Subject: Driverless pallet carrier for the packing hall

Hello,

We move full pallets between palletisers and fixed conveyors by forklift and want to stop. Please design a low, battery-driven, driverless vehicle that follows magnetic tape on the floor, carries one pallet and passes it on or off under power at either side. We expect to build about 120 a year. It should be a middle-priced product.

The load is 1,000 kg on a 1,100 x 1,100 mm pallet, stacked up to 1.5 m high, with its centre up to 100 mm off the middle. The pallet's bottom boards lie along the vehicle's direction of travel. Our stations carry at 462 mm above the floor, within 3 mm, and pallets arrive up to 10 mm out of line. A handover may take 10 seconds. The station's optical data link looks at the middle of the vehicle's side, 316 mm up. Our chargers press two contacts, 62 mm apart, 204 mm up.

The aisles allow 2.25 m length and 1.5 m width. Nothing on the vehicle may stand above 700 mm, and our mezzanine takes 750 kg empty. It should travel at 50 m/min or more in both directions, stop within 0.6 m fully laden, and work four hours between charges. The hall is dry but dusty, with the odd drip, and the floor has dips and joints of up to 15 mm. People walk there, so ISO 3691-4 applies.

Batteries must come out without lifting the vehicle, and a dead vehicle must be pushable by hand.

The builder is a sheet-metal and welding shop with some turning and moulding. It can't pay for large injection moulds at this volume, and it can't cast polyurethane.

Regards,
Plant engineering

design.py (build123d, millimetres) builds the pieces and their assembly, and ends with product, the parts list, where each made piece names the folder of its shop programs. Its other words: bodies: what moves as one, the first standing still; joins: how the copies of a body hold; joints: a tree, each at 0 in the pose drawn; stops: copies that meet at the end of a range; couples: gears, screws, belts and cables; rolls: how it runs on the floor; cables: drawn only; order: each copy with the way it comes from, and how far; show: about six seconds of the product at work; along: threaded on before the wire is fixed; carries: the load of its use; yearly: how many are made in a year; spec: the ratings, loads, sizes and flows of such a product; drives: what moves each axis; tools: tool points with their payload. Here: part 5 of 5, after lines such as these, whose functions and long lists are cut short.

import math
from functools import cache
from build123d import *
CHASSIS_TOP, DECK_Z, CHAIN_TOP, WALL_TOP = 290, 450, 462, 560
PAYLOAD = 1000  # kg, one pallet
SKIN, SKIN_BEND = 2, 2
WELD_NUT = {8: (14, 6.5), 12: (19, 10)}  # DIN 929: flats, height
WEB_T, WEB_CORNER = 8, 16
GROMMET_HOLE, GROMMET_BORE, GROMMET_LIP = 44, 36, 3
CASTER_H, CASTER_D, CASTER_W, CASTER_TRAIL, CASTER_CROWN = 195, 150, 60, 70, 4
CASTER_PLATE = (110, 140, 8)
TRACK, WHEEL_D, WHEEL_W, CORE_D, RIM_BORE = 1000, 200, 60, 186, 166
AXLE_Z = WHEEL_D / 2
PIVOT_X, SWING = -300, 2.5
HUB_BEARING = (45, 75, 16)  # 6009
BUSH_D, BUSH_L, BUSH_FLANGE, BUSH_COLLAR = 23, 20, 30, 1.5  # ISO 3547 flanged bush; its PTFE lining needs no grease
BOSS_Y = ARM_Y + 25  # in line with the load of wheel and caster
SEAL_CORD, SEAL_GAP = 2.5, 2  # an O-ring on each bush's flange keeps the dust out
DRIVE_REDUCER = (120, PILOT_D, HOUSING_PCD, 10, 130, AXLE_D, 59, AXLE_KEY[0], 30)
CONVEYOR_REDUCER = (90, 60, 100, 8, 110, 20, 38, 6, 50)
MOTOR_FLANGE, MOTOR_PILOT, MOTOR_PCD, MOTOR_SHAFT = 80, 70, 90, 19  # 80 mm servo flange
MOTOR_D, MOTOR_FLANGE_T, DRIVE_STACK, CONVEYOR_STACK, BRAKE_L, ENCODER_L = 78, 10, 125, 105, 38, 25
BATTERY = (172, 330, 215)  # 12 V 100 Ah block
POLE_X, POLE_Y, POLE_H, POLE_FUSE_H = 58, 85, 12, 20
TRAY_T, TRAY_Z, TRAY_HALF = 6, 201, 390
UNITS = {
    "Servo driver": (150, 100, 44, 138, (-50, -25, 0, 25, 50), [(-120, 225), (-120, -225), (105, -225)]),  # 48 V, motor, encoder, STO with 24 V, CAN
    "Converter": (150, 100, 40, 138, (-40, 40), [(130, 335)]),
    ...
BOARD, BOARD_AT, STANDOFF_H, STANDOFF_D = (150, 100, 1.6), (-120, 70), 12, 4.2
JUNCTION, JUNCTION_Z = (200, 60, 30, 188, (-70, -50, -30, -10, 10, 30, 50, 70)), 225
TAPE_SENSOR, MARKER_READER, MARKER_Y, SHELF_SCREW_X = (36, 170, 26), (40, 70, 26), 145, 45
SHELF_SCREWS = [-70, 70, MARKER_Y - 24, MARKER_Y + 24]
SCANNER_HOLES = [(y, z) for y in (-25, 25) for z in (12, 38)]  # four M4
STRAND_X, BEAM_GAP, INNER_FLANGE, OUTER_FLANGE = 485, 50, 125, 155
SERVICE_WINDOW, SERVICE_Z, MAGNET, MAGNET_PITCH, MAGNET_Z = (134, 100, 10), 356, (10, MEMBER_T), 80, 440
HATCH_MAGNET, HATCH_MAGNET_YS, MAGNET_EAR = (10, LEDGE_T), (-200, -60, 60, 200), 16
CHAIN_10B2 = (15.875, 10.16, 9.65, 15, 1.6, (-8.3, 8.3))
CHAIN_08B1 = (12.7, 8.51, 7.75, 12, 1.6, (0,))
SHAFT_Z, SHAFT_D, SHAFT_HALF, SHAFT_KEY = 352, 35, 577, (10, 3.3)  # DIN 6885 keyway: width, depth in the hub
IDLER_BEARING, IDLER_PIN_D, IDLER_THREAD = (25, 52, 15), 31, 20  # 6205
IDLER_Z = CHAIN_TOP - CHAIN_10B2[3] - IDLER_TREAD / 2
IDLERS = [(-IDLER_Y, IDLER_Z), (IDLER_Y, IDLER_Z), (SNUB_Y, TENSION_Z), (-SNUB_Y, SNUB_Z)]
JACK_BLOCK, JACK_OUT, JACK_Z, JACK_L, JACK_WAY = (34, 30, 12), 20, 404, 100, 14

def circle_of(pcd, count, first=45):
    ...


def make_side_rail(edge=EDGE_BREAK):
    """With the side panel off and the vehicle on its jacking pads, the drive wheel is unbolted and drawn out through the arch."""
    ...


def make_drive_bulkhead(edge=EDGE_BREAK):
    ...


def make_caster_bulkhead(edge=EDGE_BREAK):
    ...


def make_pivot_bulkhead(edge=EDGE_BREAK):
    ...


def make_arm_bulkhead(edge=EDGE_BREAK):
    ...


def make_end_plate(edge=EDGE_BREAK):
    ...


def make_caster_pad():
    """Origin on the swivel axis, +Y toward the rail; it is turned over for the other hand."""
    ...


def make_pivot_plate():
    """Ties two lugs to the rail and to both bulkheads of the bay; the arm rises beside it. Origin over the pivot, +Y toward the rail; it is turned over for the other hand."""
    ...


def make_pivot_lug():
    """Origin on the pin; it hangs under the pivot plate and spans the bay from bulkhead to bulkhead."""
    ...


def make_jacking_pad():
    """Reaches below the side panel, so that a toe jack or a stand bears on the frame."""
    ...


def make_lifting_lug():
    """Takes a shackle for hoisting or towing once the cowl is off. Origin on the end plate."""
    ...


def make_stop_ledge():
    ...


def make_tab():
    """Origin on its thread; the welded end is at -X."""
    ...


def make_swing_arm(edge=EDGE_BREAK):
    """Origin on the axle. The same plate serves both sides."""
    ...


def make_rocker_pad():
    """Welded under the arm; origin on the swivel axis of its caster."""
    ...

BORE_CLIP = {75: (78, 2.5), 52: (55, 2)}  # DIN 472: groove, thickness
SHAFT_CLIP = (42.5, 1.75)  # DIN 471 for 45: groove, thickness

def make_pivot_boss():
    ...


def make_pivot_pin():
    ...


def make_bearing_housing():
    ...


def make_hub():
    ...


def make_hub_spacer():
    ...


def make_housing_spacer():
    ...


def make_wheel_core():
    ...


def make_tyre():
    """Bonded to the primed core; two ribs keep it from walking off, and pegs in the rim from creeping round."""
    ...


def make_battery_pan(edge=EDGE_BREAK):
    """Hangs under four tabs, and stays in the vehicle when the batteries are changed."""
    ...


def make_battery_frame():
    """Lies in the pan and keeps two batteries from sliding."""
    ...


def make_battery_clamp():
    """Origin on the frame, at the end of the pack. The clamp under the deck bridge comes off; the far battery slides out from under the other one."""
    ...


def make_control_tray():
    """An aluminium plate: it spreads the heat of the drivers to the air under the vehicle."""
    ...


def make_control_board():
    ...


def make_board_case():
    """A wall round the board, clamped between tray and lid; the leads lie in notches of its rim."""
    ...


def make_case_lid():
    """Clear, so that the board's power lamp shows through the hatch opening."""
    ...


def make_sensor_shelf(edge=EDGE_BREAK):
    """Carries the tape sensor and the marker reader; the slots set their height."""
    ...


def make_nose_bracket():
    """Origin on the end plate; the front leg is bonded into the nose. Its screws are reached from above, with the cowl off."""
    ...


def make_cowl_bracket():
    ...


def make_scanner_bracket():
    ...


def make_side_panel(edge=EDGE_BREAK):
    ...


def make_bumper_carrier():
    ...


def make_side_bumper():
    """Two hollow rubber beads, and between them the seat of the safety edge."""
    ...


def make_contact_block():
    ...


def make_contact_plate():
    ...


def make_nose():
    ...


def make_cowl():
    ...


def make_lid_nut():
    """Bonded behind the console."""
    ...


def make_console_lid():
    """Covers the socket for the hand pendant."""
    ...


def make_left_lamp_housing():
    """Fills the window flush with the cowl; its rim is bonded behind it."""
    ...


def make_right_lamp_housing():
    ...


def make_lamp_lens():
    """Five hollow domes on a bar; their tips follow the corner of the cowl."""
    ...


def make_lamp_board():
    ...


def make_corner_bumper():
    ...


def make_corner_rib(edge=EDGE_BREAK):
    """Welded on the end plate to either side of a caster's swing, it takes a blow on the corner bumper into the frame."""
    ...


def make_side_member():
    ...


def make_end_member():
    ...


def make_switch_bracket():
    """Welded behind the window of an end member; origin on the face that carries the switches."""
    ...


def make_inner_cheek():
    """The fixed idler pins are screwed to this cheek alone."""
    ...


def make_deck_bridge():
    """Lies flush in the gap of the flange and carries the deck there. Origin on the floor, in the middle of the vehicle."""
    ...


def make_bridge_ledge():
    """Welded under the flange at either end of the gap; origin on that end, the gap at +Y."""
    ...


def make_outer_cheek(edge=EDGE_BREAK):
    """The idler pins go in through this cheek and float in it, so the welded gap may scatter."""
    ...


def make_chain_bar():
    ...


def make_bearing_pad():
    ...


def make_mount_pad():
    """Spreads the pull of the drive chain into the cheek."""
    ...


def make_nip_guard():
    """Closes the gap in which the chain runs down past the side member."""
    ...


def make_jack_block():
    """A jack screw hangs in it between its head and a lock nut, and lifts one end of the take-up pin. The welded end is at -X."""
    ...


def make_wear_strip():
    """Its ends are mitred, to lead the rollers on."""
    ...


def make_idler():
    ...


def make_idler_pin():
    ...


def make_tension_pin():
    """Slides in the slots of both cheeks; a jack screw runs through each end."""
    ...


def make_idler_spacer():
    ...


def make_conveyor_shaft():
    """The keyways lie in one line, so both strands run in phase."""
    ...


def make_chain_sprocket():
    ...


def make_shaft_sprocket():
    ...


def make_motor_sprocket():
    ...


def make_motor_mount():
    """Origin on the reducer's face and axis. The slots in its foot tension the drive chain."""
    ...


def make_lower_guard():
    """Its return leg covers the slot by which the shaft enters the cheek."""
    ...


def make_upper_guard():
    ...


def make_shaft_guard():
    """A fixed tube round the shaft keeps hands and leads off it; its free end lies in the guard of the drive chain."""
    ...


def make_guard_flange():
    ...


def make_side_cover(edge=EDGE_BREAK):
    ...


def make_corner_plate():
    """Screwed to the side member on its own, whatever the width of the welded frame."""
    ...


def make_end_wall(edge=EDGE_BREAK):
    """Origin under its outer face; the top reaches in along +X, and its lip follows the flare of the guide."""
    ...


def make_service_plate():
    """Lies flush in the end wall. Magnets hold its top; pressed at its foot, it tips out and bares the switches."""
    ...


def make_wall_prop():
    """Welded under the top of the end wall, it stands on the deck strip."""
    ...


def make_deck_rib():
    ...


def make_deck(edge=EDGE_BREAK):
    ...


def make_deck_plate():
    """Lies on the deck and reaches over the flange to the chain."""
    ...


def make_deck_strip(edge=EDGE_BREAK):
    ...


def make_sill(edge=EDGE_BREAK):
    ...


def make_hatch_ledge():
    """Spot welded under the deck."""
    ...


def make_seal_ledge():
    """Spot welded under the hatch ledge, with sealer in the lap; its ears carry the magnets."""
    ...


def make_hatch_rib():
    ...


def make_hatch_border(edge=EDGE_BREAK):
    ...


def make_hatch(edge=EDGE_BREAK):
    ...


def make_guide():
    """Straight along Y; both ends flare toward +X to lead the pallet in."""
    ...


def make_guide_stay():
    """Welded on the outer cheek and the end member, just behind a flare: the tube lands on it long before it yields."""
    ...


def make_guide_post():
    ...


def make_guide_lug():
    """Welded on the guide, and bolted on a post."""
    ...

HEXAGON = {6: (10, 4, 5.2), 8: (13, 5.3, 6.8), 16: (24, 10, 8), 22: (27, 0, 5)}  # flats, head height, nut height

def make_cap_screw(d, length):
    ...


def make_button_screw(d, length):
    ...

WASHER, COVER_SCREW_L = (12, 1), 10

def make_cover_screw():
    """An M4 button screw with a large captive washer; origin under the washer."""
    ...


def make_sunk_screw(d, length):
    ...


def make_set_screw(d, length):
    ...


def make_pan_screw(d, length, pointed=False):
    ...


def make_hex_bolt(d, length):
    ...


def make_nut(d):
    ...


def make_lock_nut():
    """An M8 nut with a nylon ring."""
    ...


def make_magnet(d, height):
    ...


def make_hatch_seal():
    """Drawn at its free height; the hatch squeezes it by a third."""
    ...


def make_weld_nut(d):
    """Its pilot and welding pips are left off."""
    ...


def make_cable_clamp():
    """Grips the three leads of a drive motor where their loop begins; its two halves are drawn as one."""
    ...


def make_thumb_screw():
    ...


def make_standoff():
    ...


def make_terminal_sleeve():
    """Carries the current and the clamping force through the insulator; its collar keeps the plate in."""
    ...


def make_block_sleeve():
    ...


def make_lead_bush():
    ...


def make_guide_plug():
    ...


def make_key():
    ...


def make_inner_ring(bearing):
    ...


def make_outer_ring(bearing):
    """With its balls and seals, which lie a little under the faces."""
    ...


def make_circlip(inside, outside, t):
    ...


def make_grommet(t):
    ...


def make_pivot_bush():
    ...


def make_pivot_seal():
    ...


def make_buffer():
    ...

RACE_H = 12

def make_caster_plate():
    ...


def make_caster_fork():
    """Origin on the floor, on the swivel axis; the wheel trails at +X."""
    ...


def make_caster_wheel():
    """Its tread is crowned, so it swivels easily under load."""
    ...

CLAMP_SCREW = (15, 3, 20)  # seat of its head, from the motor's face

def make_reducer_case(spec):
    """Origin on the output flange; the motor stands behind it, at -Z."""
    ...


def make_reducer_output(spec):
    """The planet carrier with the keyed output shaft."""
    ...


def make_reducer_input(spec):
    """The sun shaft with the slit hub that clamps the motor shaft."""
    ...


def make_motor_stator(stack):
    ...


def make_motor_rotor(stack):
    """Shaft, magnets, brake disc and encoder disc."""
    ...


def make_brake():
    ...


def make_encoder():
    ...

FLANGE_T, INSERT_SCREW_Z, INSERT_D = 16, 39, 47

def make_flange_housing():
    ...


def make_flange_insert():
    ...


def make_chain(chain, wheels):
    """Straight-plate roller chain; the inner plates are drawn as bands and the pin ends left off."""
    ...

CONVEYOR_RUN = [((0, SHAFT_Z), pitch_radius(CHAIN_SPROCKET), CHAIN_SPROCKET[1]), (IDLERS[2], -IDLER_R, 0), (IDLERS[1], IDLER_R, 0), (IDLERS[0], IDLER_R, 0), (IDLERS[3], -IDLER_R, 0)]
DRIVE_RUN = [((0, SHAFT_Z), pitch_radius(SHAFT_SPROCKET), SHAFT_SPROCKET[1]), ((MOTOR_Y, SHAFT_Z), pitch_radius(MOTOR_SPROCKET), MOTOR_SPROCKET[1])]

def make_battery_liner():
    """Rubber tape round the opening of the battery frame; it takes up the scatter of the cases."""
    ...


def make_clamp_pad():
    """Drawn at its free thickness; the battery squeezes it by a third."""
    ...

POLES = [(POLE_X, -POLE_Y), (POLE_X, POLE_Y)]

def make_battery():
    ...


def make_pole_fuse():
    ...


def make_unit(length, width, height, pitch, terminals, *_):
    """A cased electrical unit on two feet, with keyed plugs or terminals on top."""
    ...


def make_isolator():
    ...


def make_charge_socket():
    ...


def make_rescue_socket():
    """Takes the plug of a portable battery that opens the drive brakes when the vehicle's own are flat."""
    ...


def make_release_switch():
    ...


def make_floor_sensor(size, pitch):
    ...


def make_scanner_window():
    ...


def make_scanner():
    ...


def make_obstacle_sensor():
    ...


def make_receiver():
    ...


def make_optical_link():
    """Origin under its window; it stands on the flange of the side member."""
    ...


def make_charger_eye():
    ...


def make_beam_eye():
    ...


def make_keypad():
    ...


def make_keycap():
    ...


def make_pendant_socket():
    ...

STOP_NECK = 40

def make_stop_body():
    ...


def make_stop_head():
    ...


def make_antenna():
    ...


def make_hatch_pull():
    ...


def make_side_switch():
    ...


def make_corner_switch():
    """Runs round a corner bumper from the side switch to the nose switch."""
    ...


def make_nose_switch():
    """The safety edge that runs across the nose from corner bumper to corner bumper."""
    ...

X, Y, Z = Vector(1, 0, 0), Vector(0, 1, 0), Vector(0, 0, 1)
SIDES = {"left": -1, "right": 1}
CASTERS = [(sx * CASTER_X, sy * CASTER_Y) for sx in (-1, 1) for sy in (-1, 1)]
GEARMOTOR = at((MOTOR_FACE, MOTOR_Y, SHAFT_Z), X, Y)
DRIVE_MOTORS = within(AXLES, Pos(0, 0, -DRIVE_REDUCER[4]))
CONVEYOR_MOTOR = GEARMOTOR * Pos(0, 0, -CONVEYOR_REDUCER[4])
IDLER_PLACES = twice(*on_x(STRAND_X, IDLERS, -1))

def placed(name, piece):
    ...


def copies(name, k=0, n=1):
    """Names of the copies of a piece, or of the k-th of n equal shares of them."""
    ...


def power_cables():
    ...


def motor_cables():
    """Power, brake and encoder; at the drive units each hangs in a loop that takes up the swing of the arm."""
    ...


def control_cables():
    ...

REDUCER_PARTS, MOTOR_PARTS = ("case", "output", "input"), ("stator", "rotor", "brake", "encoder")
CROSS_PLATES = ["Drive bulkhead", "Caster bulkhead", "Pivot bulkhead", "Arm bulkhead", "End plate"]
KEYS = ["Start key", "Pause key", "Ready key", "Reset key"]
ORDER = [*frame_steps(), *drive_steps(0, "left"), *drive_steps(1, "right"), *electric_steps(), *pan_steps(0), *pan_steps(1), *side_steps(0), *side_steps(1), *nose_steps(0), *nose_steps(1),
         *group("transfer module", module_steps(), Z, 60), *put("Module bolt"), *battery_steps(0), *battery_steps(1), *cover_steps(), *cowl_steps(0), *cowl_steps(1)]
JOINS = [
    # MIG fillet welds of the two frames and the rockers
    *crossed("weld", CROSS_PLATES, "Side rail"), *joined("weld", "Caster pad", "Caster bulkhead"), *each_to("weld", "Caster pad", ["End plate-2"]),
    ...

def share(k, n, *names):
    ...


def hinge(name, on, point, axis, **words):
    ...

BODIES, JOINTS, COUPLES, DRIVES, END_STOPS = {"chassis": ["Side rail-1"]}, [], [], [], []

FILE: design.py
for k, (side, sign) in enumerate(SIDES.items()):
    arm, wheel, rotor, number, y = f"{side} arm", f"{side} wheel", f"{side} rotor", k + 1, sign * BOSS_Y
    BODIES[arm] = share(k, 2, "Swing arm", "Rocker pad", "Pivot boss", "Pivot bush", "Pivot seal", "Buffer", "Bearing housing", "Wheel bearing outer", "Housing spacer", "Housing circlip", "Housing screw", "Drive reducer case",
                        "Drive motor stator", "Drive motor brake", "Drive motor encoder") + share(k, 4, "Caster plate", "Caster screw") + copies("Motor screw", k, 3)
    BODIES[wheel] = share(k, 2, "Hub", "Wheel bearing inner", "Hub spacer", "Hub circlip", "Wheel core", "Tyre", "Wheel screw", "Drive reducer output")
    BODIES[rotor] = share(k, 2, "Drive motor rotor", "Drive reducer input") + copies("Clamp screw", k, 3)
    # The arm rocks where the floor is uneven: as its drive wheel goes down its caster goes up, and both keep their load
    JOINTS += [hinge(arm, "chassis", (PIVOT_X, y, AXLE_Z), Y, range=[-SWING, SWING]), hinge(wheel, arm, (0, sign * TRACK / 2, AXLE_Z), Y), hinge(rotor, arm, DRIVE_MOTORS[k].position, Y)]
    COUPLES.append({"follows": rotor, "drive": wheel, "ratio": DRIVE_REDUCER[8], "between": [f"Drive reducer input-{number}", f"Drive reducer output-{number}"], "unit": True})
    # 2.4 N m at 3000 rpm, 30:1 at 90%
    DRIVES.append({"joint": wheel, "by": [f"Drive motor stator-{number}", f"Drive motor rotor-{number}"], "rated": 64, "peak": 160, "speed": 600, "brake": True})
    END_STOPS += [{"joint": arm, "at": angle, "between": [f"Buffer-{2 * k + i}", f"Stop ledge-{2 * k + i}"]} for i, angle in ((1, -SWING), (2, SWING))]
for number, ((x, y), host) in enumerate(zip(CASTERS, ("left arm", "right arm", "chassis", "chassis")), 1):
    swivel, wheel = f"caster swivel {number}", f"caster wheel {number}"
    BODIES[swivel], BODIES[wheel] = [f"Caster fork-{number}"], [f"Caster wheel-{number}"]
    JOINTS += [hinge(swivel, host, (x, y, CASTER_H - CASTER_PLATE[2] - RACE_H), Z), hinge(wheel, swivel, (x + CASTER_TRAIL, y, CASTER_D / 2), Y)]
# The three chains run; they stand with the chassis and turn the wheels that they lie on
BODIES["conveyor"] = share(0, 1, "Conveyor shaft", "Key", "Chain sprocket", "Shaft sprocket", "Flange insert", "Insert set screw") + copies("Sprocket set screw")[:3]
BODIES["conveyor pinion"] = ["Conveyor reducer output-1", "Motor sprocket-1", "Sprocket set screw-4"]
BODIES["conveyor rotor"] = ["Conveyor motor rotor-1", "Conveyor reducer input-1", "Clamp screw-3"]
JOINTS += [hinge("conveyor", "chassis", (0, 0, SHAFT_Z), X), hinge("conveyor pinion", "chassis", GEARMOTOR.position, X), hinge("conveyor rotor", "chassis", CONVEYOR_MOTOR.position, X)]
COUPLES += [{"follows": "conveyor pinion", "drive": "conveyor", "between": ["Motor sprocket-1", "Shaft sprocket-1"], "belt": "Drive chain-1"},
            {"follows": "conveyor rotor", "drive": "conveyor pinion", "ratio": CONVEYOR_REDUCER[8], "between": ["Conveyor reducer input-1", "Conveyor reducer output-1"], "unit": True}]
# 1.75 N m at 3000 rpm, 50:1 at 90%, 23:17 at 97%; the driver caps the motor at 2.2 N m, to spare the reducer
DRIVES.append({"joint": "conveyor", "by": ["Conveyor motor stator-1", "Conveyor motor rotor-1"], "rated": 103, "peak": 130, "speed": 266, "brake": True})
for k, (_, z) in enumerate(IDLERS * 2):
    idler, strand = f"idler {k + 1}", k // len(IDLERS) + 1
    BODIES[idler] = share(k, 8, "Idler", "Idler bearing outer", "Idler circlip")
    JOINTS.append(hinge(idler, "chassis", IDLER_PLACES[k].position, X))
    COUPLES.append({"follows": idler, "drive": "conveyor", "between": [f"Idler-{k + 1}", f"Chain sprocket-{strand}"], "belt": f"Conveyor chain-{strand}", "crossed": z < IDLER_Z})

# ================================================================ the list of pieces
BLUE, DARK_BLUE, CREAM = "#4a5cb4 paint", "#3d4c98 paint", "#d9d8c8 paint"
GREY, PALE, PANEL_GREY, FRAME_GREY = "#9aa7a3 paint", "#b3bcb9 paint", "#929b95 paint", "dark grey paint"
BRIGHT = {"finish": "zinc steel"}
S355, S235, DC01, C45, FREE_CUTTING, STAINLESS = "structural steel S355", "mild steel S235", "steel DC01", "steel C45", "free-cutting steel 11SMnPb30", "stainless steel 304"


def made(material, finish, *names):
    return {name: {"folder": name.lower().replace(" ", "_"), "material": material, "finish": finish} for name in names}


def standard(size, *names, **words):
    return {name: {"bought": size, **words} for name in names}


def bought(name, finish, grams, material="steel", **words):
    return {"bought": name, "finish": finish, "material": material, "grams": grams, **words}


def thread(d, pitch, start, end, male=False):
    return {"male": male, "d": d, "pitch": pitch, "from": list(start), "to": list(end)}


def reducer(unit, spec, name, grams):
    pcd, bolt, length = spec[2:5]
    threads = [thread(bolt, {8: 1.25, 10: 1.5}[bolt], (*p, 0), (*p, -20)) for p in circle_of(pcd, 4)] + [thread(6, 1, (*p, -length), (*p, 14 - length)) for p in circle_of(MOTOR_PCD, 4)]
    x, z = CLAMP_SCREW[0], CLAMP_SCREW[2] - length
    return {f"{unit} case": bought(name, "dark grey paint", grams[0], threads=threads), f"{unit} output": bought(name, "steel", grams[1]),
            f"{unit} input": bought(name, "steel", grams[2], threads=[thread(5, 0.8, (x, -0.75, z), (x, -12, z))])}


def motor(unit, name, grams):
    return {f"{unit} {part}": bought(name, finish, g) for part, finish, g in zip(MOTOR_PARTS, ("black paint", "steel", "zinc steel", "black plastic"), grams)}


def floor_threads(pitch):
    return [thread(4, 0.7, (0, y, 0), (0, y, -10)) for y in (-pitch / 2, pitch / 2)]


CASTER, FLANGE_BEARING, WHEEL_BEARING = "swivel castor 150 x 60 polyurethane, 1000 kg", "flange bearing unit UCF207", "ball bearing 6009-2RS 45 x 75 x 16"
# The keys and the stop mushrooms move inside their units; they are listed with the chassis
SCANNER, KEYPAD_UNIT, STOP_BUTTON = "safety laser scanner 24 V 3 W", "keypad with six lit keys 24 V", "emergency stop button 22 mm, two NC contacts, 24 V 3 A"
PIECES = {
    **made(S355, FRAME_GREY, "Side rail", *CROSS_PLATES, "Caster pad", "Pivot plate", "Pivot lug", "Stop ledge", "Tab", "Jacking pad", "Lifting lug", "Corner rib", "Swing arm", "Rocker pad", "Pivot boss"),
    **made(S235, "zinc steel", "Battery pan", "Battery frame", "Battery clamp", "Deck bridge", "Nose bracket", "Cowl bracket", "Scanner bracket", "Lid nut"),
    **made(S355, "zinc steel", "Motor mount"),
    **made(S235, CREAM, "Inner cheek", "Outer cheek", "Bridge ledge", "Chain bar", "Bearing pad", "Mount pad", "Nip guard", "Jack block", "Side member", "End member", "Guide stay", "Switch bracket"),
    **made(DC01, BLUE, "Side cover", "Corner plate", "End wall", "Deck", "Deck plate", "Deck rib", "Deck strip", "Hatch", "Hatch rib"),
    **made(DC01, DARK_BLUE, "Service plate"),
    **made(S235, BLUE, "Hatch ledge", "Seal ledge", "Wall prop"),
    **made(S355, BLUE, "Guide post"),
    **made(DC01, PANEL_GREY, "Side panel"),
    **made(DC01, "yellow paint", "Lower guard", "Upper guard"),
    **made(S235, "yellow paint", "Shaft guard", "Guard flange"),
    **made(STAINLESS, "stainless steel", "Guide", "Guide lug"),
    **made(STAINLESS, "#e6e8ea stainless steel", "Sill", "Hatch border"),
    **made(C45, "blackened steel", "Bearing housing", "Hub", "Pivot pin", "Chain sprocket", "Shaft sprocket", "Motor sprocket"),
    **made(C45, "steel", "Conveyor shaft"),
    **made("alloy steel 42CrMo4", "blackened steel", "Idler"),
    **made(FREE_CUTTING, "zinc steel", "Idler pin", "Tension pin", "Idler spacer"),
    **made(S235, "blackened steel", "Hub spacer", "Housing spacer"),
    **made("cast iron", "cast iron", "Wheel core"),
    **made("TPU", "#c8641e plastic", "Tyre"),
    **made("aluminium 5052-H32", "aluminium", "Sensor shelf", "Control tray"),
    **made("aluminium 5052-H32", PALE, "Console lid"),
    **made("aluminium 6063-T6", "aluminium", "Bumper carrier"),
    **made("rubber EPDM", "black rubber", "Side bumper"),
    **made("foam", "black rubber", "Corner bumper"),
    **made("acetal (POM)", "#1f2f8f plastic", "Contact block"),
    **made("copper", "copper", "Contact plate"),
    **made("HDPE", "black plastic", "Wear strip"),
    **made("ABS", GREY, "Nose"),
    **made("ABS", PALE, "Cowl"),
    **made("PA12", "black plastic", "Left lamp housing", "Right lamp housing", "Board case"),
    **made("PC", "#3cf078 plastic", "Lamp lens"),
    **made("PC", "clear", "Case lid"),
    **made("FR4", "green", "Control board", "Lamp board"),
    **standard("ISO4762 M3x10", "Beam eye screw"), **standard("ISO4762 M4x8", "Link screw", "Switch screw"), **standard("ISO4762 M4x10", "Sensor screw", "Unit screw", "Junction screw"),
    **standard("ISO4762 M4x12", "Eye screw", "Scanner screw"), **standard("ISO4762 M4x45", "Cable clamp screw", "Case screw"), **standard("ISO4762 M5x8", "Tube screw"),
    **standard("ISO4762 M5x10", "Guard screw"), **standard("ISO4762 M5x12", "Clamp screw"),
    **standard("ISO4762 M6x12", "Shelf screw", "End screw"), **standard("ISO4762 M6x16", "Nose screw", "Terminal screw"), **standard("ISO4762 M6x20", "Motor screw"),
    **standard("ISO4762 M8x12", "Pan screw"), **standard("ISO4762 M8x16", "Tray screw", "Mount screw"), **standard("ISO4762 M8x20", "Wheel screw", "Reducer screw", "Battery screw"),
    **standard("ISO4762 M10x20", "Caster screw", "Idler screw"), **standard("ISO4762 M10x50", "Housing screw"),
    **standard("ISO4762 M12x20", "Module bolt"), **standard("ISO4762 M12x30", "Flange screw"),
    **standard("ISO7380 M6x10", "Panel screw", **BRIGHT), **standard("ISO7380 M6x25", "Block screw", **BRIGHT),
    **standard("ISO10642 M4x8", "Bridge screw"), **standard("ISO10642 M5x16", "Strip screw"), **standard("ISO10642 M6x16", "Carrier screw"),
    **standard("ISO4017 M6x12", "Lug bolt"), **standard("ISO4017 M8x20", "Post bolt"),
    **standard("ISO4026 M6x6", "Insert set screw"), **standard("ISO4026 M6x10", "Sprocket set screw"), **standard("ISO4026 M6x16", "Pivot set screw"),
    **standard("ISO7040 M8", "Jack nut"), **standard("ISO4035 M16", "Sensor nut", "Antenna nut"),
    **standard("ISO7045 M3x6", "Board screw"), **standard(f"STANDOFF M3x{STANDOFF_H}", "Standoff"), **standard("TAPPING 2.9x9.5", "Lamp screw"),
    **standard("ISO7045 M4x10", "Lid screw"),
    **{name: bought("button screw M4 x 10 with captive washer 12", "zinc steel", 2, threads=[thread(4, 0.7, (0, 0, 0), (0, 0, WASHER[1] - COVER_SCREW_L), True)])
       for name in ("Cover screw", "Deck screw", "Cowl screw")},
    **{name: bought(f"weld nut DIN 929 M{d}", "steel", grams, threads=[thread(d, pitch, (0, 0, 0), (0, 0, WELD_NUT[d][1]))])
       for d, pitch, grams, names in ((8, 1.25, 5, ("Pan nut", "Post nut")), (12, 1.75, 14, ("Module nut",))) for name in names},
    **standard("BEARING 6205", "Idler bearing inner", "Idler bearing outer"),
    **standard(f"ORING {BUSH_FLANGE}x{SEAL_CORD}", "Pivot seal"), **standard(f"MAGNET {HATCH_MAGNET[0]}x{HATCH_MAGNET[1]}", "Hatch magnet"),
    "Pivot bush": bought("self-lubricating flanged bush ISO 3547, 20 x 23 x 21.5, PTFE on sintered bronze", "bronze", 20, "sintered bronze"),
    "Wheel bearing inner": bought(WHEEL_BEARING, "steel", 75),
    "Wheel bearing outer": bought(WHEEL_BEARING, "steel", 170),
    "Housing circlip": bought("circlip DIN 472 75 x 2.5", "blackened steel", 19, "spring steel", flexible=True),
    "Hub circlip": bought("circlip DIN 471 45 x 1.75", "blackened steel", 8, "spring steel", flexible=True),
    "Idler circlip": bought("circlip DIN 472 52 x 2", "blackened steel", 8, "spring steel", flexible=True),
    "Key": bought("parallel key DIN 6885 A 10 x 8 x 28", "steel", 16),
    "Jack screw": bought(f"socket head screw M8 x {JACK_L}, 8.8, threaded to the head", "zinc steel", 38, threads=[thread(8, 1.25, (0, 0, 0), (0, 0, -JACK_L), True)]),
    "Magnet": bought("neodymium disc magnet 10 x 4", "nickel", 2),
    "Buffer": bought("rubber buffer 25 x 13 with M6 stud", "black rubber", 16, "rubber", threads=[thread(6, 1, (0, 0, 0), (0, 0, -10), True)]),
    **{name: bought(f"rubber grommet {GROMMET_HOLE} for {t} mm plate", "black rubber", 8, "rubber") for name, t in (("Frame grommet", WEB_T), ("Tray grommet", TRAY_T), ("Deck grommet", SKIN))},
    "Lead bush": bought("cable bush, bore 5, for a hole of 9 x 8", "black rubber", 1, "rubber"),
    "Cable clamp": bought("cable clamp for three cables of 5 to 12", "black plastic", 35, "PA6"),
    "Terminal sleeve": bought("flanged brass spacer 14 x 6.4 x 6", "brass", 13, "brass"),
    "Block sleeve": bought("flanged compression limiter 10 x 6.4 x 12", "zinc steel", 5),
    "Guide plug": bought("domed weld-in plug for tube 28 x 4", "stainless steel", 35, STAINLESS),
    "Caster plate": bought(CASTER, "zinc steel", 1600),
    "Caster fork": bought(CASTER, "zinc steel", 1600),
    "Caster wheel": bought(CASTER, "#c8641e plastic", 3100, "cast iron"),
    **reducer("Drive reducer", DRIVE_REDUCER, "planetary reducer, frame 120, 30:1, 200 N m", (4900, 2700, 400)),
    **reducer("Conveyor reducer", CONVEYOR_REDUCER, "planetary reducer, frame 90, 50:1, 110 N m", (2300, 1100, 300)),
    **motor("Drive motor", "brushless servo motor 48 V 750 W 3000 rpm with 24 V 4 N m brake and 1000-line encoder", (2100, 900, 650, 120)),
    **motor("Conveyor motor", "brushless servo motor 48 V 550 W 3000 rpm with 24 V 4 N m brake and 1000-line encoder", (1750, 750, 650, 120)),
    "Flange housing": bought(FLANGE_BEARING, "dark green paint", 1070, "cast iron"),
    "Flange insert": bought(FLANGE_BEARING, "steel", 480, threads=[thread(6, 1, (INSERT_D / 2, 0, INSERT_SCREW_Z), (SHAFT_D / 2, 0, INSERT_SCREW_Z))]),
    "Conveyor chain": bought("roller chain ISO 606 10B-2 with straight plates, 174 links", "#55524c steel", 5600),
    "Drive chain": bought("roller chain ISO 606 08B-1, 70 links", "#55524c steel", 620),
    "Battery liner": bought("self-adhesive soft rubber tape 6 x 2", "black rubber", 15, "rubber"),
    "Clamp pad": bought("self-adhesive EPDM sponge pad 80 x 24 x 6", "black rubber", 2, "foam"),
    "Hatch seal": bought("self-adhesive soft EPDM sponge seal 7 x 4.5, 1550 long", "black rubber", 6, "foam"),
    "Battery": bought("pure-lead AGM battery 12 V 100 Ah for fast charging to 100 A, with rope handles", "dark grey plastic", 30000, "ABS",
                      threads=[thread(8, 1.25, (*p, BATTERY[2] + POLE_H), (*p, BATTERY[2])) for p in POLES]),
    "Pole fuse": bought("battery terminal fuse 58 V 125 A, M8", "red plastic", 60, "PBT-GF30", threads=[thread(8, 1.25, (0, 0, 0), (0, 0, 3 - POLE_H), True)]),
    "Battery plug": bought("battery connector 175 A, two poles, mated pair", "grey plastic", 260, "PC"),
    "Battery monitor": bought("battery monitor 48 V with 200 A shunt, two temperature probes and CAN", "black plastic", 220, "PBT-GF30"),
    "Servo driver": bought("servo driver 48 V 20 A, 50 A peak, with CAN, STO and 24 V logic supply", "black paint", 650, "aluminium"),
    "Brake chopper": bought("brake chopper 60 V with resistor 2 ohm 100 W", "aluminium", 420, "aluminium"),
    "Precharge unit": bought("precharge resistor 22 ohm 50 W in a housing", "aluminium", 90, "aluminium"),
    "Converter": bought("DC converter 48 V to 24 V 240 W", "aluminium", 600, "aluminium"),
    "Safety controller": bought("safety controller 24 V, two channels, with timed outputs", "yellow plastic", 380, "PC"),
    "Brake relay": bought("safety relay 24 V 6 A for three brakes, two channels, with release input", "yellow plastic", 220, "PC"),
    "Contactor": bought("contactor 48 V 100 A with mirror contact, coil 24 V", "black plastic", 430, "PBT-GF30"),
    "Fuse holder": bought("fuse 80 V 100 A in holder", "black plastic", 120, "PBT-GF30"),
    "Driver fuses": bought("fuse block 80 V with four fuses of 30 A", "black plastic", 160, "PBT-GF30"),
    "Control fuse": bought("fuse 80 V 10 A in holder", "black plastic", 50, "PBT-GF30"),
    "Charge fuse": bought("fuse 80 V 80 A in holder", "black plastic", 80, "PBT-GF30"),
    "Minus bar": bought("bus bar 150 A", "black plastic", 150, "PBT-GF30"),
    "Isolator": bought("battery isolator switch 48 V 200 A, lockable", "red plastic", 300, "PBT-GF30"),
    "Charge socket": bought("panel socket 48 V 60 A, two poles, keyed and finger-safe, with two NC pilot contacts that the plug opens", "black plastic", 180, "PBT-GF30"),
    "Rescue socket": bought("panel socket 24 V 10 A, two poles, keyed, with an NC contact that the plug opens", "black plastic", 25, "PA6"),
    "Release switch": bought("key switch 22 mm, spring return, 24 V 6 A", "black plastic", 60, "PA6", threads=[thread(22, 1.5, (0, 0, 0), (0, 0, -STOP_NECK), True)]),
    "Link module": bought("CAN I/O module 24 V, 16 inputs and 16 outputs", "grey plastic", 200, "ABS"),
    "Radio": bought("wireless LAN radio module 24 V 4 W with serial connector", "grey plastic", 150, "ABS"),
    "Junction box": bought("safety CAN I/O module 24 V with terminal block, 24 channels", "yellow plastic", 450, "PBT-GF30"),
    "Tape sensor": bought("magnetic guide tape sensor 24 V", "black plastic", 250, "ABS", threads=floor_threads(SHELF_SCREWS[1] - SHELF_SCREWS[0])),
    "Marker reader": bought("RFID floor marker reader 24 V", "#1f2f8f plastic", 120, "ABS", threads=floor_threads(SHELF_SCREWS[3] - SHELF_SCREWS[2])),
    "Side switch": bought("safety edge 18 x 12 x 1520, 24 V", "black rubber", 300, "rubber"),
    "Corner switch": bought("safety edge 18 x 12 x 270, 24 V", "black rubber", 55, "rubber"),
    "Nose switch": bought("safety edge 18 x 9 x 1060, 24 V", "black rubber", 170, "rubber"),
    "Charger eye": bought("infrared charger link 24 V", "black plastic", 15, "ABS"),
    "Obstacle sensor": bought("infrared obstacle sensor 24 V", "black plastic", 60, "PC", threads=[thread(16, 2, (0, 0, 0), (0, 0, -22), True)]),
    "Scanner": bought(SCANNER, "black plastic", 480, "PC", threads=[thread(4, 0.7, (0, *p), (-8, *p)) for p in SCANNER_HOLES]),
    "Scanner window": bought(SCANNER, "#c8782a plastic", 20, "PC"),
    "Receiver": bought("infrared remote receiver 24 V", "black plastic", 30, "PC"),
    "Pendant socket": bought("panel socket, 12 poles, keyed", "black plastic", 20, "PA6"),
    "Lid knob": bought("knurled thumb screw M4 x 10", "black plastic", 4, threads=[thread(4, 0.7, (0, 0, 0), (0, 0, -10), True)]),
    "Keypad": bought(KEYPAD_UNIT, "black plastic", 25, "PC"),
    **{name: bought(KEYPAD_UNIT, f"{colour} plastic", 1, "PC") for name, colour in zip(KEYS + ["Jog key"], ("#c8e632", "#e6a082", "#ffc846", "#1e64b4", "black"))},
    "Optical link": bought("optical data link 24 V, 8 bit", "black plastic", 150, "PC"),
    "Beam eye": bought("through-beam photoelectric sensor 24 V", "black plastic", 25, "PC"),
    "Stop button": bought(STOP_BUTTON, "#e1be28 plastic", 40, "PA6", threads=[thread(22, 1.5, (0, 0, 0), (0, 0, -STOP_NECK), True)]),

    "Stop mushroom": bought(STOP_BUTTON, "#b41e23 plastic", 15, "PA6"),
    **{name: bought("panel nut M22 x 1.5", "black plastic", 3, "PA6", threads=[thread(22, 1.5, (0, 0, 0), (0, 0, HEXAGON[22][2]))]) for name in ("Stop nut", "Release nut")},
    "Antenna": bought("dome antenna 2.4 GHz", "#d8d6cc plastic", 110, "ABS", threads=[thread(16, 2, (0, 0, 0), (0, 0, -20), True)]),
    "Hatch pull": bought("flush pull 40 x 80", "chrome", 60, "zinc"),
}

if __name__ == "__main__":
    assembly = Compound(children=[
        *placed("Side rail", make_side_rail()),  # Side rail
        *placed("Drive bulkhead", make_drive_bulkhead()),  # Drive bulkhead
        *placed("Caster bulkhead", make_caster_bulkhead()),  # Caster bulkhead
        *placed("Pivot bulkhead", make_pivot_bulkhead()),  # Pivot bulkhead
        *placed("Arm bulkhead", make_arm_bulkhead()),  # Arm bulkhead
        *placed("End plate", make_end_plate()),  # End plate
        *placed("Caster pad", make_caster_pad()),  # Caster pad
        *placed("Pivot plate", make_pivot_plate()),  # Pivot plate
        *placed("Pivot lug", make_pivot_lug()),  # Pivot lug
        *placed("Stop ledge", make_stop_ledge()),  # Stop ledge
        *placed("Tab", make_tab()),  # Tab
        *placed("Jacking pad", make_jacking_pad()),  # Jacking pad
        *placed("Lifting lug", make_lifting_lug()),  # Lifting lug
        *placed("Corner rib", make_corner_rib()),  # Corner rib
        *placed("Module nut", make_weld_nut(12)),  # Module nut
        *placed("Frame grommet", make_grommet(WEB_T)),  # Frame grommet
        *placed("Caster plate", make_caster_plate()),  # Caster plate
        *placed("Caster fork", make_caster_fork()),  # Caster fork
        *placed("Caster wheel", make_caster_wheel()),  # Caster wheel
        *placed("Caster screw", make_cap_screw(10, 20)),  # Caster screw
        *placed("Swing arm", make_swing_arm()),  # Swing arm
        *placed("Rocker pad", make_rocker_pad()),  # Rocker pad
        *placed("Pivot boss", make_pivot_boss()),  # Pivot boss
        *placed("Pivot bush", make_pivot_bush()),  # Pivot bush
        *placed("Pivot seal", make_pivot_seal()),  # Pivot seal
        *placed("Pivot pin", make_pivot_pin()),  # Pivot pin
        *placed("Pivot set screw", make_set_screw(6, 16)),  # Pivot set screw
        *placed("Buffer", make_buffer()),  # Buffer
        *placed("Bearing housing", make_bearing_housing()),  # Bearing housing
        *placed("Wheel bearing inner", make_inner_ring(HUB_BEARING)),  # Wheel bearing inner
        *placed("Wheel bearing outer", make_outer_ring(HUB_BEARING)),  # Wheel bearing outer
        *placed("Hub spacer", make_hub_spacer()),  # Hub spacer
        *placed("Housing spacer", make_housing_spacer()),  # Housing spacer
        *placed("Housing circlip", make_circlip(66, *BORE_CLIP[75])),  # Housing circlip
        *placed("Hub circlip", make_circlip(SHAFT_CLIP[0], 52, SHAFT_CLIP[1])),  # Hub circlip
        *placed("Hub", make_hub()),  # Hub
        *placed("Wheel core", make_wheel_core()),  # Wheel core
        *placed("Tyre", make_tyre()),  # Tyre
        *placed("Wheel screw", make_cap_screw(8, 20)),  # Wheel screw
        *placed("Housing screw", make_cap_screw(10, 50)),  # Housing screw
        *placed("Drive reducer case", make_reducer_case(DRIVE_REDUCER)),  # Drive reducer case
        *placed("Drive reducer output", make_reducer_output(DRIVE_REDUCER)),  # Drive reducer output
        *placed("Drive reducer input", make_reducer_input(DRIVE_REDUCER)),  # Drive reducer input
        *placed("Drive motor stator", make_motor_stator(DRIVE_STACK)),  # Drive motor stator
        *placed("Drive motor rotor", make_motor_rotor(DRIVE_STACK)),  # Drive motor rotor
        *placed("Drive motor brake", make_brake()),  # Drive motor brake
        *placed("Drive motor encoder", make_encoder()),  # Drive motor encoder
        *placed("Motor screw", make_cap_screw(6, 20)),  # Motor screw
        *placed("Clamp screw", make_cap_screw(5, 12)),  # Clamp screw
        *placed("Battery pan", make_battery_pan()),  # Battery pan
        *placed("Pan nut", make_weld_nut(8)),  # Pan nut
        *placed("Pan screw", make_cap_screw(8, 12)),  # Pan screw
        *placed("Battery", make_battery()),  # Battery
        *placed("Pole fuse", make_pole_fuse()),  # Pole fuse
        *placed("Battery frame", make_battery_frame()),  # Battery frame
        *placed("Battery liner", make_battery_liner()),  # Battery liner
        *placed("Battery clamp", make_battery_clamp()),  # Battery clamp
        *placed("Clamp pad", make_clamp_pad()),  # Clamp pad
        *placed("Battery screw", make_cap_screw(8, 20)),  # Battery screw
        *placed("Control tray", make_control_tray()),  # Control tray
        *placed("Tray screw", make_cap_screw(8, 16)),  # Tray screw
        *placed("Cable clamp", make_cable_clamp()),  # Cable clamp
        *placed("Cable clamp screw", make_cap_screw(4, 45)),  # Cable clamp screw
        *placed("Tray grommet", make_grommet(TRAY_T)),  # Tray grommet
        *placed("Servo driver", make_unit(*UNITS["Servo driver"])),  # Servo driver
        *placed("Converter", make_unit(*UNITS["Converter"])),  # Converter
        *placed("Safety controller", make_unit(*UNITS["Safety controller"])),  # Safety controller
        *placed("Contactor", make_unit(*UNITS["Contactor"])),  # Contactor
        *placed("Fuse holder", make_unit(*UNITS["Fuse holder"])),  # Fuse holder
        *placed("Driver fuses", make_unit(*UNITS["Driver fuses"])),  # Driver fuses
        *placed("Control fuse", make_unit(*UNITS["Control fuse"])),  # Control fuse
        *placed("Charge fuse", make_unit(*UNITS["Charge fuse"])),  # Charge fuse
        *placed("Minus bar", make_unit(*UNITS["Minus bar"])),  # Minus bar
        *placed("Brake relay", make_unit(*UNITS["Brake relay"])),  # Brake relay
        *placed("Precharge unit", make_unit(*UNITS["Precharge unit"])),  # Precharge unit
        *placed("Brake chopper", make_unit(*UNITS["Brake chopper"])),  # Brake chopper
        *placed("Battery plug", make_unit(*UNITS["Battery plug"])),  # Battery plug
        *placed("Battery monitor", make_unit(*UNITS["Battery monitor"])),  # Battery monitor
        *placed("Link module", make_unit(*UNITS["Link module"])),  # Link module
        *placed("Radio", make_unit(*UNITS["Radio"])),  # Radio
        *placed("Unit screw", make_cap_screw(4, 10)),  # Unit screw
        *placed("Standoff", make_standoff()),  # Standoff
        *placed("Control board", make_control_board()),  # Control board
        *placed("Board screw", make_pan_screw(3, 6)),  # Board screw
        *placed("Board case", make_board_case()),  # Board case
        *placed("Case lid", make_case_lid()),  # Case lid
        *placed("Case screw", make_cap_screw(4, 45)),  # Case screw
        *placed("Junction box", make_unit(*JUNCTION)),  # Junction box
        *placed("Junction screw", make_cap_screw(4, 10)),  # Junction screw
        *placed("Sensor shelf", make_sensor_shelf()),  # Sensor shelf
        *placed("Shelf screw", make_cap_screw(6, 12)),  # Shelf screw
        *placed("Tape sensor", make_floor_sensor(TAPE_SENSOR, SHELF_SCREWS[1] - SHELF_SCREWS[0])),  # Tape sensor
        *placed("Marker reader", make_floor_sensor(MARKER_READER, SHELF_SCREWS[3] - SHELF_SCREWS[2])),  # Marker reader
        *placed("Sensor screw", make_cap_screw(4, 10)),  # Sensor screw
        *placed("Side panel", make_side_panel()),  # Side panel
        *placed("Panel screw", make_button_screw(6, 10)),  # Panel screw
        *placed("Bumper carrier", make_bumper_carrier()),  # Bumper carrier
        *placed("Carrier screw", make_sunk_screw(6, 16)),  # Carrier screw
        *placed("Side switch", make_side_switch()),  # Side switch
        *placed("Side bumper", make_side_bumper()),  # Side bumper
        *placed("Contact block", make_contact_block()),  # Contact block
        *placed("Contact plate", make_contact_plate()),  # Contact plate
        *placed("Terminal sleeve", make_terminal_sleeve()),  # Terminal sleeve
        *placed("Terminal screw", make_cap_screw(6, 16)),  # Terminal screw
        *placed("Block sleeve", make_block_sleeve()),  # Block sleeve
        *placed("Block screw", make_button_screw(6, 25)),  # Block screw
        *placed("Lead bush", make_lead_bush()),  # Lead bush
        *placed("Charger eye", make_charger_eye()),  # Charger eye
        *placed("Eye screw", make_cap_screw(4, 12)),  # Eye screw
        *placed("Nose", make_nose()),  # Nose
        *placed("Nose bracket", make_nose_bracket()),  # Nose bracket
        *placed("Nose screw", make_cap_screw(6, 16)),  # Nose screw
        *placed("Nose switch", make_nose_switch()),  # Nose switch
        *placed("Corner bumper", make_corner_bumper()),  # Corner bumper
        *placed("Corner switch", make_corner_switch()),  # Corner switch
        *placed("Obstacle sensor", make_obstacle_sensor()),  # Obstacle sensor
        *placed("Sensor nut", make_nut(16)),  # Sensor nut
        *placed("Scanner bracket", make_scanner_bracket()),  # Scanner bracket
        *placed("Scanner", make_scanner()),  # Scanner
        *placed("Scanner window", make_scanner_window()),  # Scanner window
        *placed("Scanner screw", make_cap_screw(4, 12)),  # Scanner screw
        *placed("Cowl bracket", make_cowl_bracket()),  # Cowl bracket
        *placed("End screw", make_cap_screw(6, 12)),  # End screw
        *placed("Cowl", make_cowl()),  # Cowl
        *placed("Cowl screw", make_cover_screw()),  # Cowl screw
        *placed("Left lamp housing", make_left_lamp_housing()),  # Left lamp housing
        *placed("Right lamp housing", make_right_lamp_housing()),  # Right lamp housing
        *placed("Lamp lens", make_lamp_lens()),  # Lamp lens
        *placed("Lamp board", make_lamp_board()),  # Lamp board
        *placed("Lamp screw", make_pan_screw(2.9, 9.5, True)),  # Lamp screw
        *placed("Receiver", make_receiver()),  # Receiver
        *placed("Pendant socket", make_pendant_socket()),  # Pendant socket
        *placed("Lid nut", make_lid_nut()),  # Lid nut
        *placed("Console lid", make_console_lid()),  # Console lid
        *placed("Lid screw", make_pan_screw(4, 10)),  # Lid screw
        *placed("Lid knob", make_thumb_screw()),  # Lid knob
        *placed("Keypad", make_keypad()),  # Keypad
        *placed("Start key", make_keycap()),  # Start key
        *placed("Pause key", make_keycap()),  # Pause key
        *placed("Ready key", make_keycap()),  # Ready key
        *placed("Reset key", make_keycap()),  # Reset key
        *placed("Jog key", make_keycap()),  # Jog key
        *placed("Side member", make_side_member()),  # Side member
        *placed("End member", make_end_member()),  # End member
        *placed("Switch bracket", make_switch_bracket()),  # Switch bracket
        *placed("Isolator", make_isolator()),  # Isolator
        *placed("Charge socket", make_charge_socket()),  # Charge socket
        *placed("Switch screw", make_cap_screw(4, 8)),  # Switch screw
        *placed("Rescue socket", make_rescue_socket()),  # Rescue socket
        *placed("Release switch", make_release_switch()),  # Release switch
        *placed("Release nut", make_nut(22)),  # Release nut
        *placed("Magnet", make_magnet(*MAGNET)),  # Magnet
        *placed("Guide stay", make_guide_stay()),  # Guide stay
        *placed("Inner cheek", make_inner_cheek()),  # Inner cheek
        *placed("Bridge ledge", make_bridge_ledge()),  # Bridge ledge
        *placed("Deck bridge", make_deck_bridge()),  # Deck bridge
        *placed("Bridge screw", make_sunk_screw(4, 8)),  # Bridge screw
        *placed("Outer cheek", make_outer_cheek()),  # Outer cheek
        *placed("Chain bar", make_chain_bar()),  # Chain bar
        *placed("Bearing pad", make_bearing_pad()),  # Bearing pad
        *placed("Mount pad", make_mount_pad()),  # Mount pad
        *placed("Nip guard", make_nip_guard()),  # Nip guard
        *placed("Post nut", make_weld_nut(8)),  # Post nut
        *placed("Jack block", make_jack_block()),  # Jack block
        *placed("Jack nut", make_lock_nut()),  # Jack nut
        *placed("Jack screw", make_cap_screw(8, JACK_L)),  # Jack screw
        *placed("Module bolt", make_cap_screw(12, 20)),  # Module bolt
        *placed("Wear strip", make_wear_strip()),  # Wear strip
        *placed("Strip screw", make_sunk_screw(5, 16)),  # Strip screw
        *placed("Idler", make_idler()),  # Idler
        *placed("Idler bearing inner", make_inner_ring(IDLER_BEARING)),  # Idler bearing inner
        *placed("Idler bearing outer", make_outer_ring(IDLER_BEARING)),  # Idler bearing outer
        *placed("Idler circlip", make_circlip(45, *BORE_CLIP[52])),  # Idler circlip
        *placed("Idler pin", make_idler_pin()),  # Idler pin
        *placed("Tension pin", make_tension_pin()),  # Tension pin
        *placed("Idler spacer", make_idler_spacer()),  # Idler spacer
        *placed("Idler screw", make_cap_screw(10, 20)),  # Idler screw
        *placed("Conveyor shaft", make_conveyor_shaft()),  # Conveyor shaft
        *placed("Key", make_key()),  # Key
        *placed("Chain sprocket", make_chain_sprocket()),  # Chain sprocket
        *placed("Shaft sprocket", make_shaft_sprocket()),  # Shaft sprocket
        *placed("Motor sprocket", make_motor_sprocket()),  # Motor sprocket
        *placed("Sprocket set screw", make_set_screw(6, 10)),  # Sprocket set screw
        *placed("Flange housing", make_flange_housing()),  # Flange housing
        *placed("Flange insert", make_flange_insert()),  # Flange insert
        *placed("Insert set screw", make_set_screw(6, 6)),  # Insert set screw
        *placed("Flange screw", make_cap_screw(12, 30)),  # Flange screw
        *placed("Conveyor chain", make_chain(CHAIN_10B2, CONVEYOR_RUN)),  # Conveyor chain
        *placed("Drive chain", make_chain(CHAIN_08B1, DRIVE_RUN)),  # Drive chain
        *placed("Motor mount", make_motor_mount()),  # Motor mount
        *placed("Mount screw", make_cap_screw(8, 16)),  # Mount screw
        *placed("Conveyor reducer case", make_reducer_case(CONVEYOR_REDUCER)),  # Conveyor reducer case
        *placed("Conveyor reducer output", make_reducer_output(CONVEYOR_REDUCER)),  # Conveyor reducer output
        *placed("Conveyor reducer input", make_reducer_input(CONVEYOR_REDUCER)),  # Conveyor reducer input
        *placed("Reducer screw", make_cap_screw(8, 20)),  # Reducer screw
        *placed("Conveyor motor stator", make_motor_stator(CONVEYOR_STACK)),  # Conveyor motor stator
        *placed("Conveyor motor rotor", make_motor_rotor(CONVEYOR_STACK)),  # Conveyor motor rotor
        *placed("Conveyor motor brake", make_brake()),  # Conveyor motor brake
        *placed("Conveyor motor encoder", make_encoder()),  # Conveyor motor encoder
        *placed("Lower guard", make_lower_guard()),  # Lower guard
        *placed("Upper guard", make_upper_guard()),  # Upper guard
        *placed("Guard screw", make_cap_screw(5, 10)),  # Guard screw
        *placed("Shaft guard", make_shaft_guard()),  # Shaft guard
        *placed("Guard flange", make_guard_flange()),  # Guard flange
        *placed("Tube screw", make_cap_screw(5, 8)),  # Tube screw
        *placed("Optical link", make_optical_link()),  # Optical link
        *placed("Link screw", make_cap_screw(4, 8)),  # Link screw
        *placed("Beam eye", make_beam_eye()),  # Beam eye
        *placed("Beam eye screw", make_cap_screw(3, 10)),  # Beam eye screw
        *placed("Deck", make_deck()),  # Deck
        *placed("Deck rib", make_deck_rib()),  # Deck rib
        *placed("Hatch ledge", make_hatch_ledge()),  # Hatch ledge
        *placed("Seal ledge", make_seal_ledge()),  # Seal ledge
        *placed("Hatch seal", make_hatch_seal()),  # Hatch seal
        *placed("Hatch magnet", make_magnet(*HATCH_MAGNET)),  # Hatch magnet
        *placed("Hatch border", make_hatch_border()),  # Hatch border
        *placed("Hatch", make_hatch()),  # Hatch
        *placed("Hatch rib", make_hatch_rib()),  # Hatch rib
        *placed("Hatch pull", make_hatch_pull()),  # Hatch pull
        *placed("Sill", make_sill()),  # Sill
        *placed("Deck strip", make_deck_strip()),  # Deck strip
        *placed("Deck grommet", make_grommet(SKIN)),  # Deck grommet
        *placed("Deck plate", make_deck_plate()),  # Deck plate
        *placed("Deck screw", make_cover_screw()),  # Deck screw
        *placed("Guide post", make_guide_post()),  # Guide post
        *placed("Post bolt", make_hex_bolt(8, 20)),  # Post bolt
        *placed("Guide", make_guide()),  # Guide
        *placed("Guide plug", make_guide_plug()),  # Guide plug
        *placed("Guide lug", make_guide_lug()),  # Guide lug
        *placed("Lug bolt", make_hex_bolt(6, 12)),  # Lug bolt
        *placed("End wall", make_end_wall()),  # End wall
        *placed("Service plate", make_service_plate()),  # Service plate
        *placed("Wall prop", make_wall_prop()),  # Wall prop
        *placed("Corner plate", make_corner_plate()),  # Corner plate
        *placed("Stop button", make_stop_body()),  # Stop button
        *placed("Stop mushroom", make_stop_head()),  # Stop mushroom
        *placed("Stop nut", make_nut(22)),  # Stop nut
        *placed("Antenna", make_antenna()),  # Antenna
        *placed("Antenna nut", make_nut(16)),  # Antenna nut
        *placed("Side cover", make_side_cover()),  # Side cover
        *placed("Cover screw", make_cover_screw()),  # Cover screw
    ])

product = {
    "name": "Low-profile pallet AGV with chain conveyor deck",
    "yearly": 120,
    "pieces": PIECES,
    "bodies": BODIES,
    "joins": JOINS,
    "joints": JOINTS,
    "couples": COUPLES,
    "stops": END_STOPS,
    "drives": DRIVES,
    "rolls": {"along": [-1, 0, 0], "wheels": [["left wheel", "Tyre-1"], ["right wheel", "Tyre-2"], *[[f"caster wheel {k}", f"Caster wheel-{k}"] for k in range(1, 5)]]},
    # The pallet of 1000 kg stands on both chains; the wear strip under each carries half of it.
    "tools": [{"on": strand, "at": [side * STRAND_X, 0, CHAIN_TOP], "payload_kg": PAYLOAD / 2} for strand, side in zip(copies("Wear strip"), (1, -1))],
    "carries": [{"on": copies("Conveyor chain"), "newtons": 9810}],
    # Supply rails and wiring
    #   48 V, 100 Ah: two packs of two batteries, each with a 125 A fuse on its plus pole and a plug under the hatch, in series > isolator behind the service plate at -X > 100 A fuse
    #     > contactor 1 > contactor 2, bridged by the precharge resistor > a 30 A fuse for each of three servo drivers (20 A, 50 A peak) and for the brake chopper;
    #     25 mm2 to those fuses, 6 mm2 beyond; return by the minus bar and the monitor's shunt. Neither pole is joined to the frame.
    #   48 V charge, 60 A, 16 mm2: left plates > contactor 3, right plates > contactor 4, > 100 A fuse. The control board closes only the one whose charger eyes answer,
    #     and opens it on the monitor's voltage, charge count or battery temperature.
    #   48 V, 1.5 mm2: control fuse 1 > plus of the monitor, which runs on it and reads the battery's voltage between it and the shunt.
    #   48 V hand charge, 60 A, 16 mm2: socket behind the service plate at +X > 80 A charge fuse > plug of the upper pack, ahead of the isolator, so a locked-out vehicle
    #     charges and stays dead. The charger's plug opens the socket's pilot contacts; the safety controller then holds the torque off, the brakes shut and the contactors out.
    #   24 V, 10 A: converter, fed from the main fuse through control fuse 1 > safety controller, brake relay, control board, link module, the logic of the drivers
    #     and, along the right rail, the two junction boxes.
    #   24 V, 10 A, brake release: tap on the plug of the lower pack > control fuse 2 > the key switch at either end > brake relay. While the key is held, both drive brakes
    #     are open and the drives have no torque, with the isolator off or the main fuse blown too.
    #     The rescue socket lies ahead of each key switch: the plug of a portable battery opens its contact to the tap and feeds the key switch instead.
    #   5 V, 0.5 A: on the control board.
    # Each motor has three leads: power (orange, screened, 4 x 4 mm2) and encoder (green) from its driver, brake (black, 24 V) from the brake relay.
    # CAN (purple): control board > safety controller > drivers > link module and monitor, and along the left rail > junction boxes. The radio hangs on the board's serial port.
    # A junction box feeds and reads its end: scanner, two obstacle sensors, tape sensor, marker reader, nose, side and two corner switches, two stop buttons,
    #   three beam eyes, two lamps, keypad, pendant socket and receiver. Optical links go to the link module, charger eyes to the control board, antennas to the radio.
    # Safety outputs (yellow): safe torque off (STO) of each driver, the brake relay, and coil and mirror contact of contactors 1 and 2.
    #   Scanner's near field, 1.6 m ahead of the nose: the drivers brake on a ramp, and after 0.8 s the torque goes off and the brakes close; the contactors stay in.
    #   Stop button or safety edge: the torque goes off, the brake relay cuts the three brake coils and the contactors drop, all at once. The chopper holds the link under 60 V.
    #   Restart: contactor 1 charges the link through the resistor (2.5 A), and contactor 2 follows after 0.5 s. The drivers keep their logic supply and encoder counts.
    # Ring lugs, terminal boots, plugs and the ties along the frame are left off
    "cables": power_cables() + motor_cables() + control_cables(),
    "order": ORDER,
    "show": [{"light": True, "seconds": 0.5}, {"move": {"roll": 1500}, "seconds": 2.5}, {"move": {"conveyor": 800}, "seconds": 2.5, "steady": True},
             {"move": {"roll": 1350, **{f"caster swivel {k}": 180 for k in range(1, 5)}}, "seconds": 0.8}, {"move": {"roll": 0}, "seconds": 2}],
    "spec": {"size": [2002, 1344, 602], "grams": 600000, "volts": 48, "watts": 2050},
}
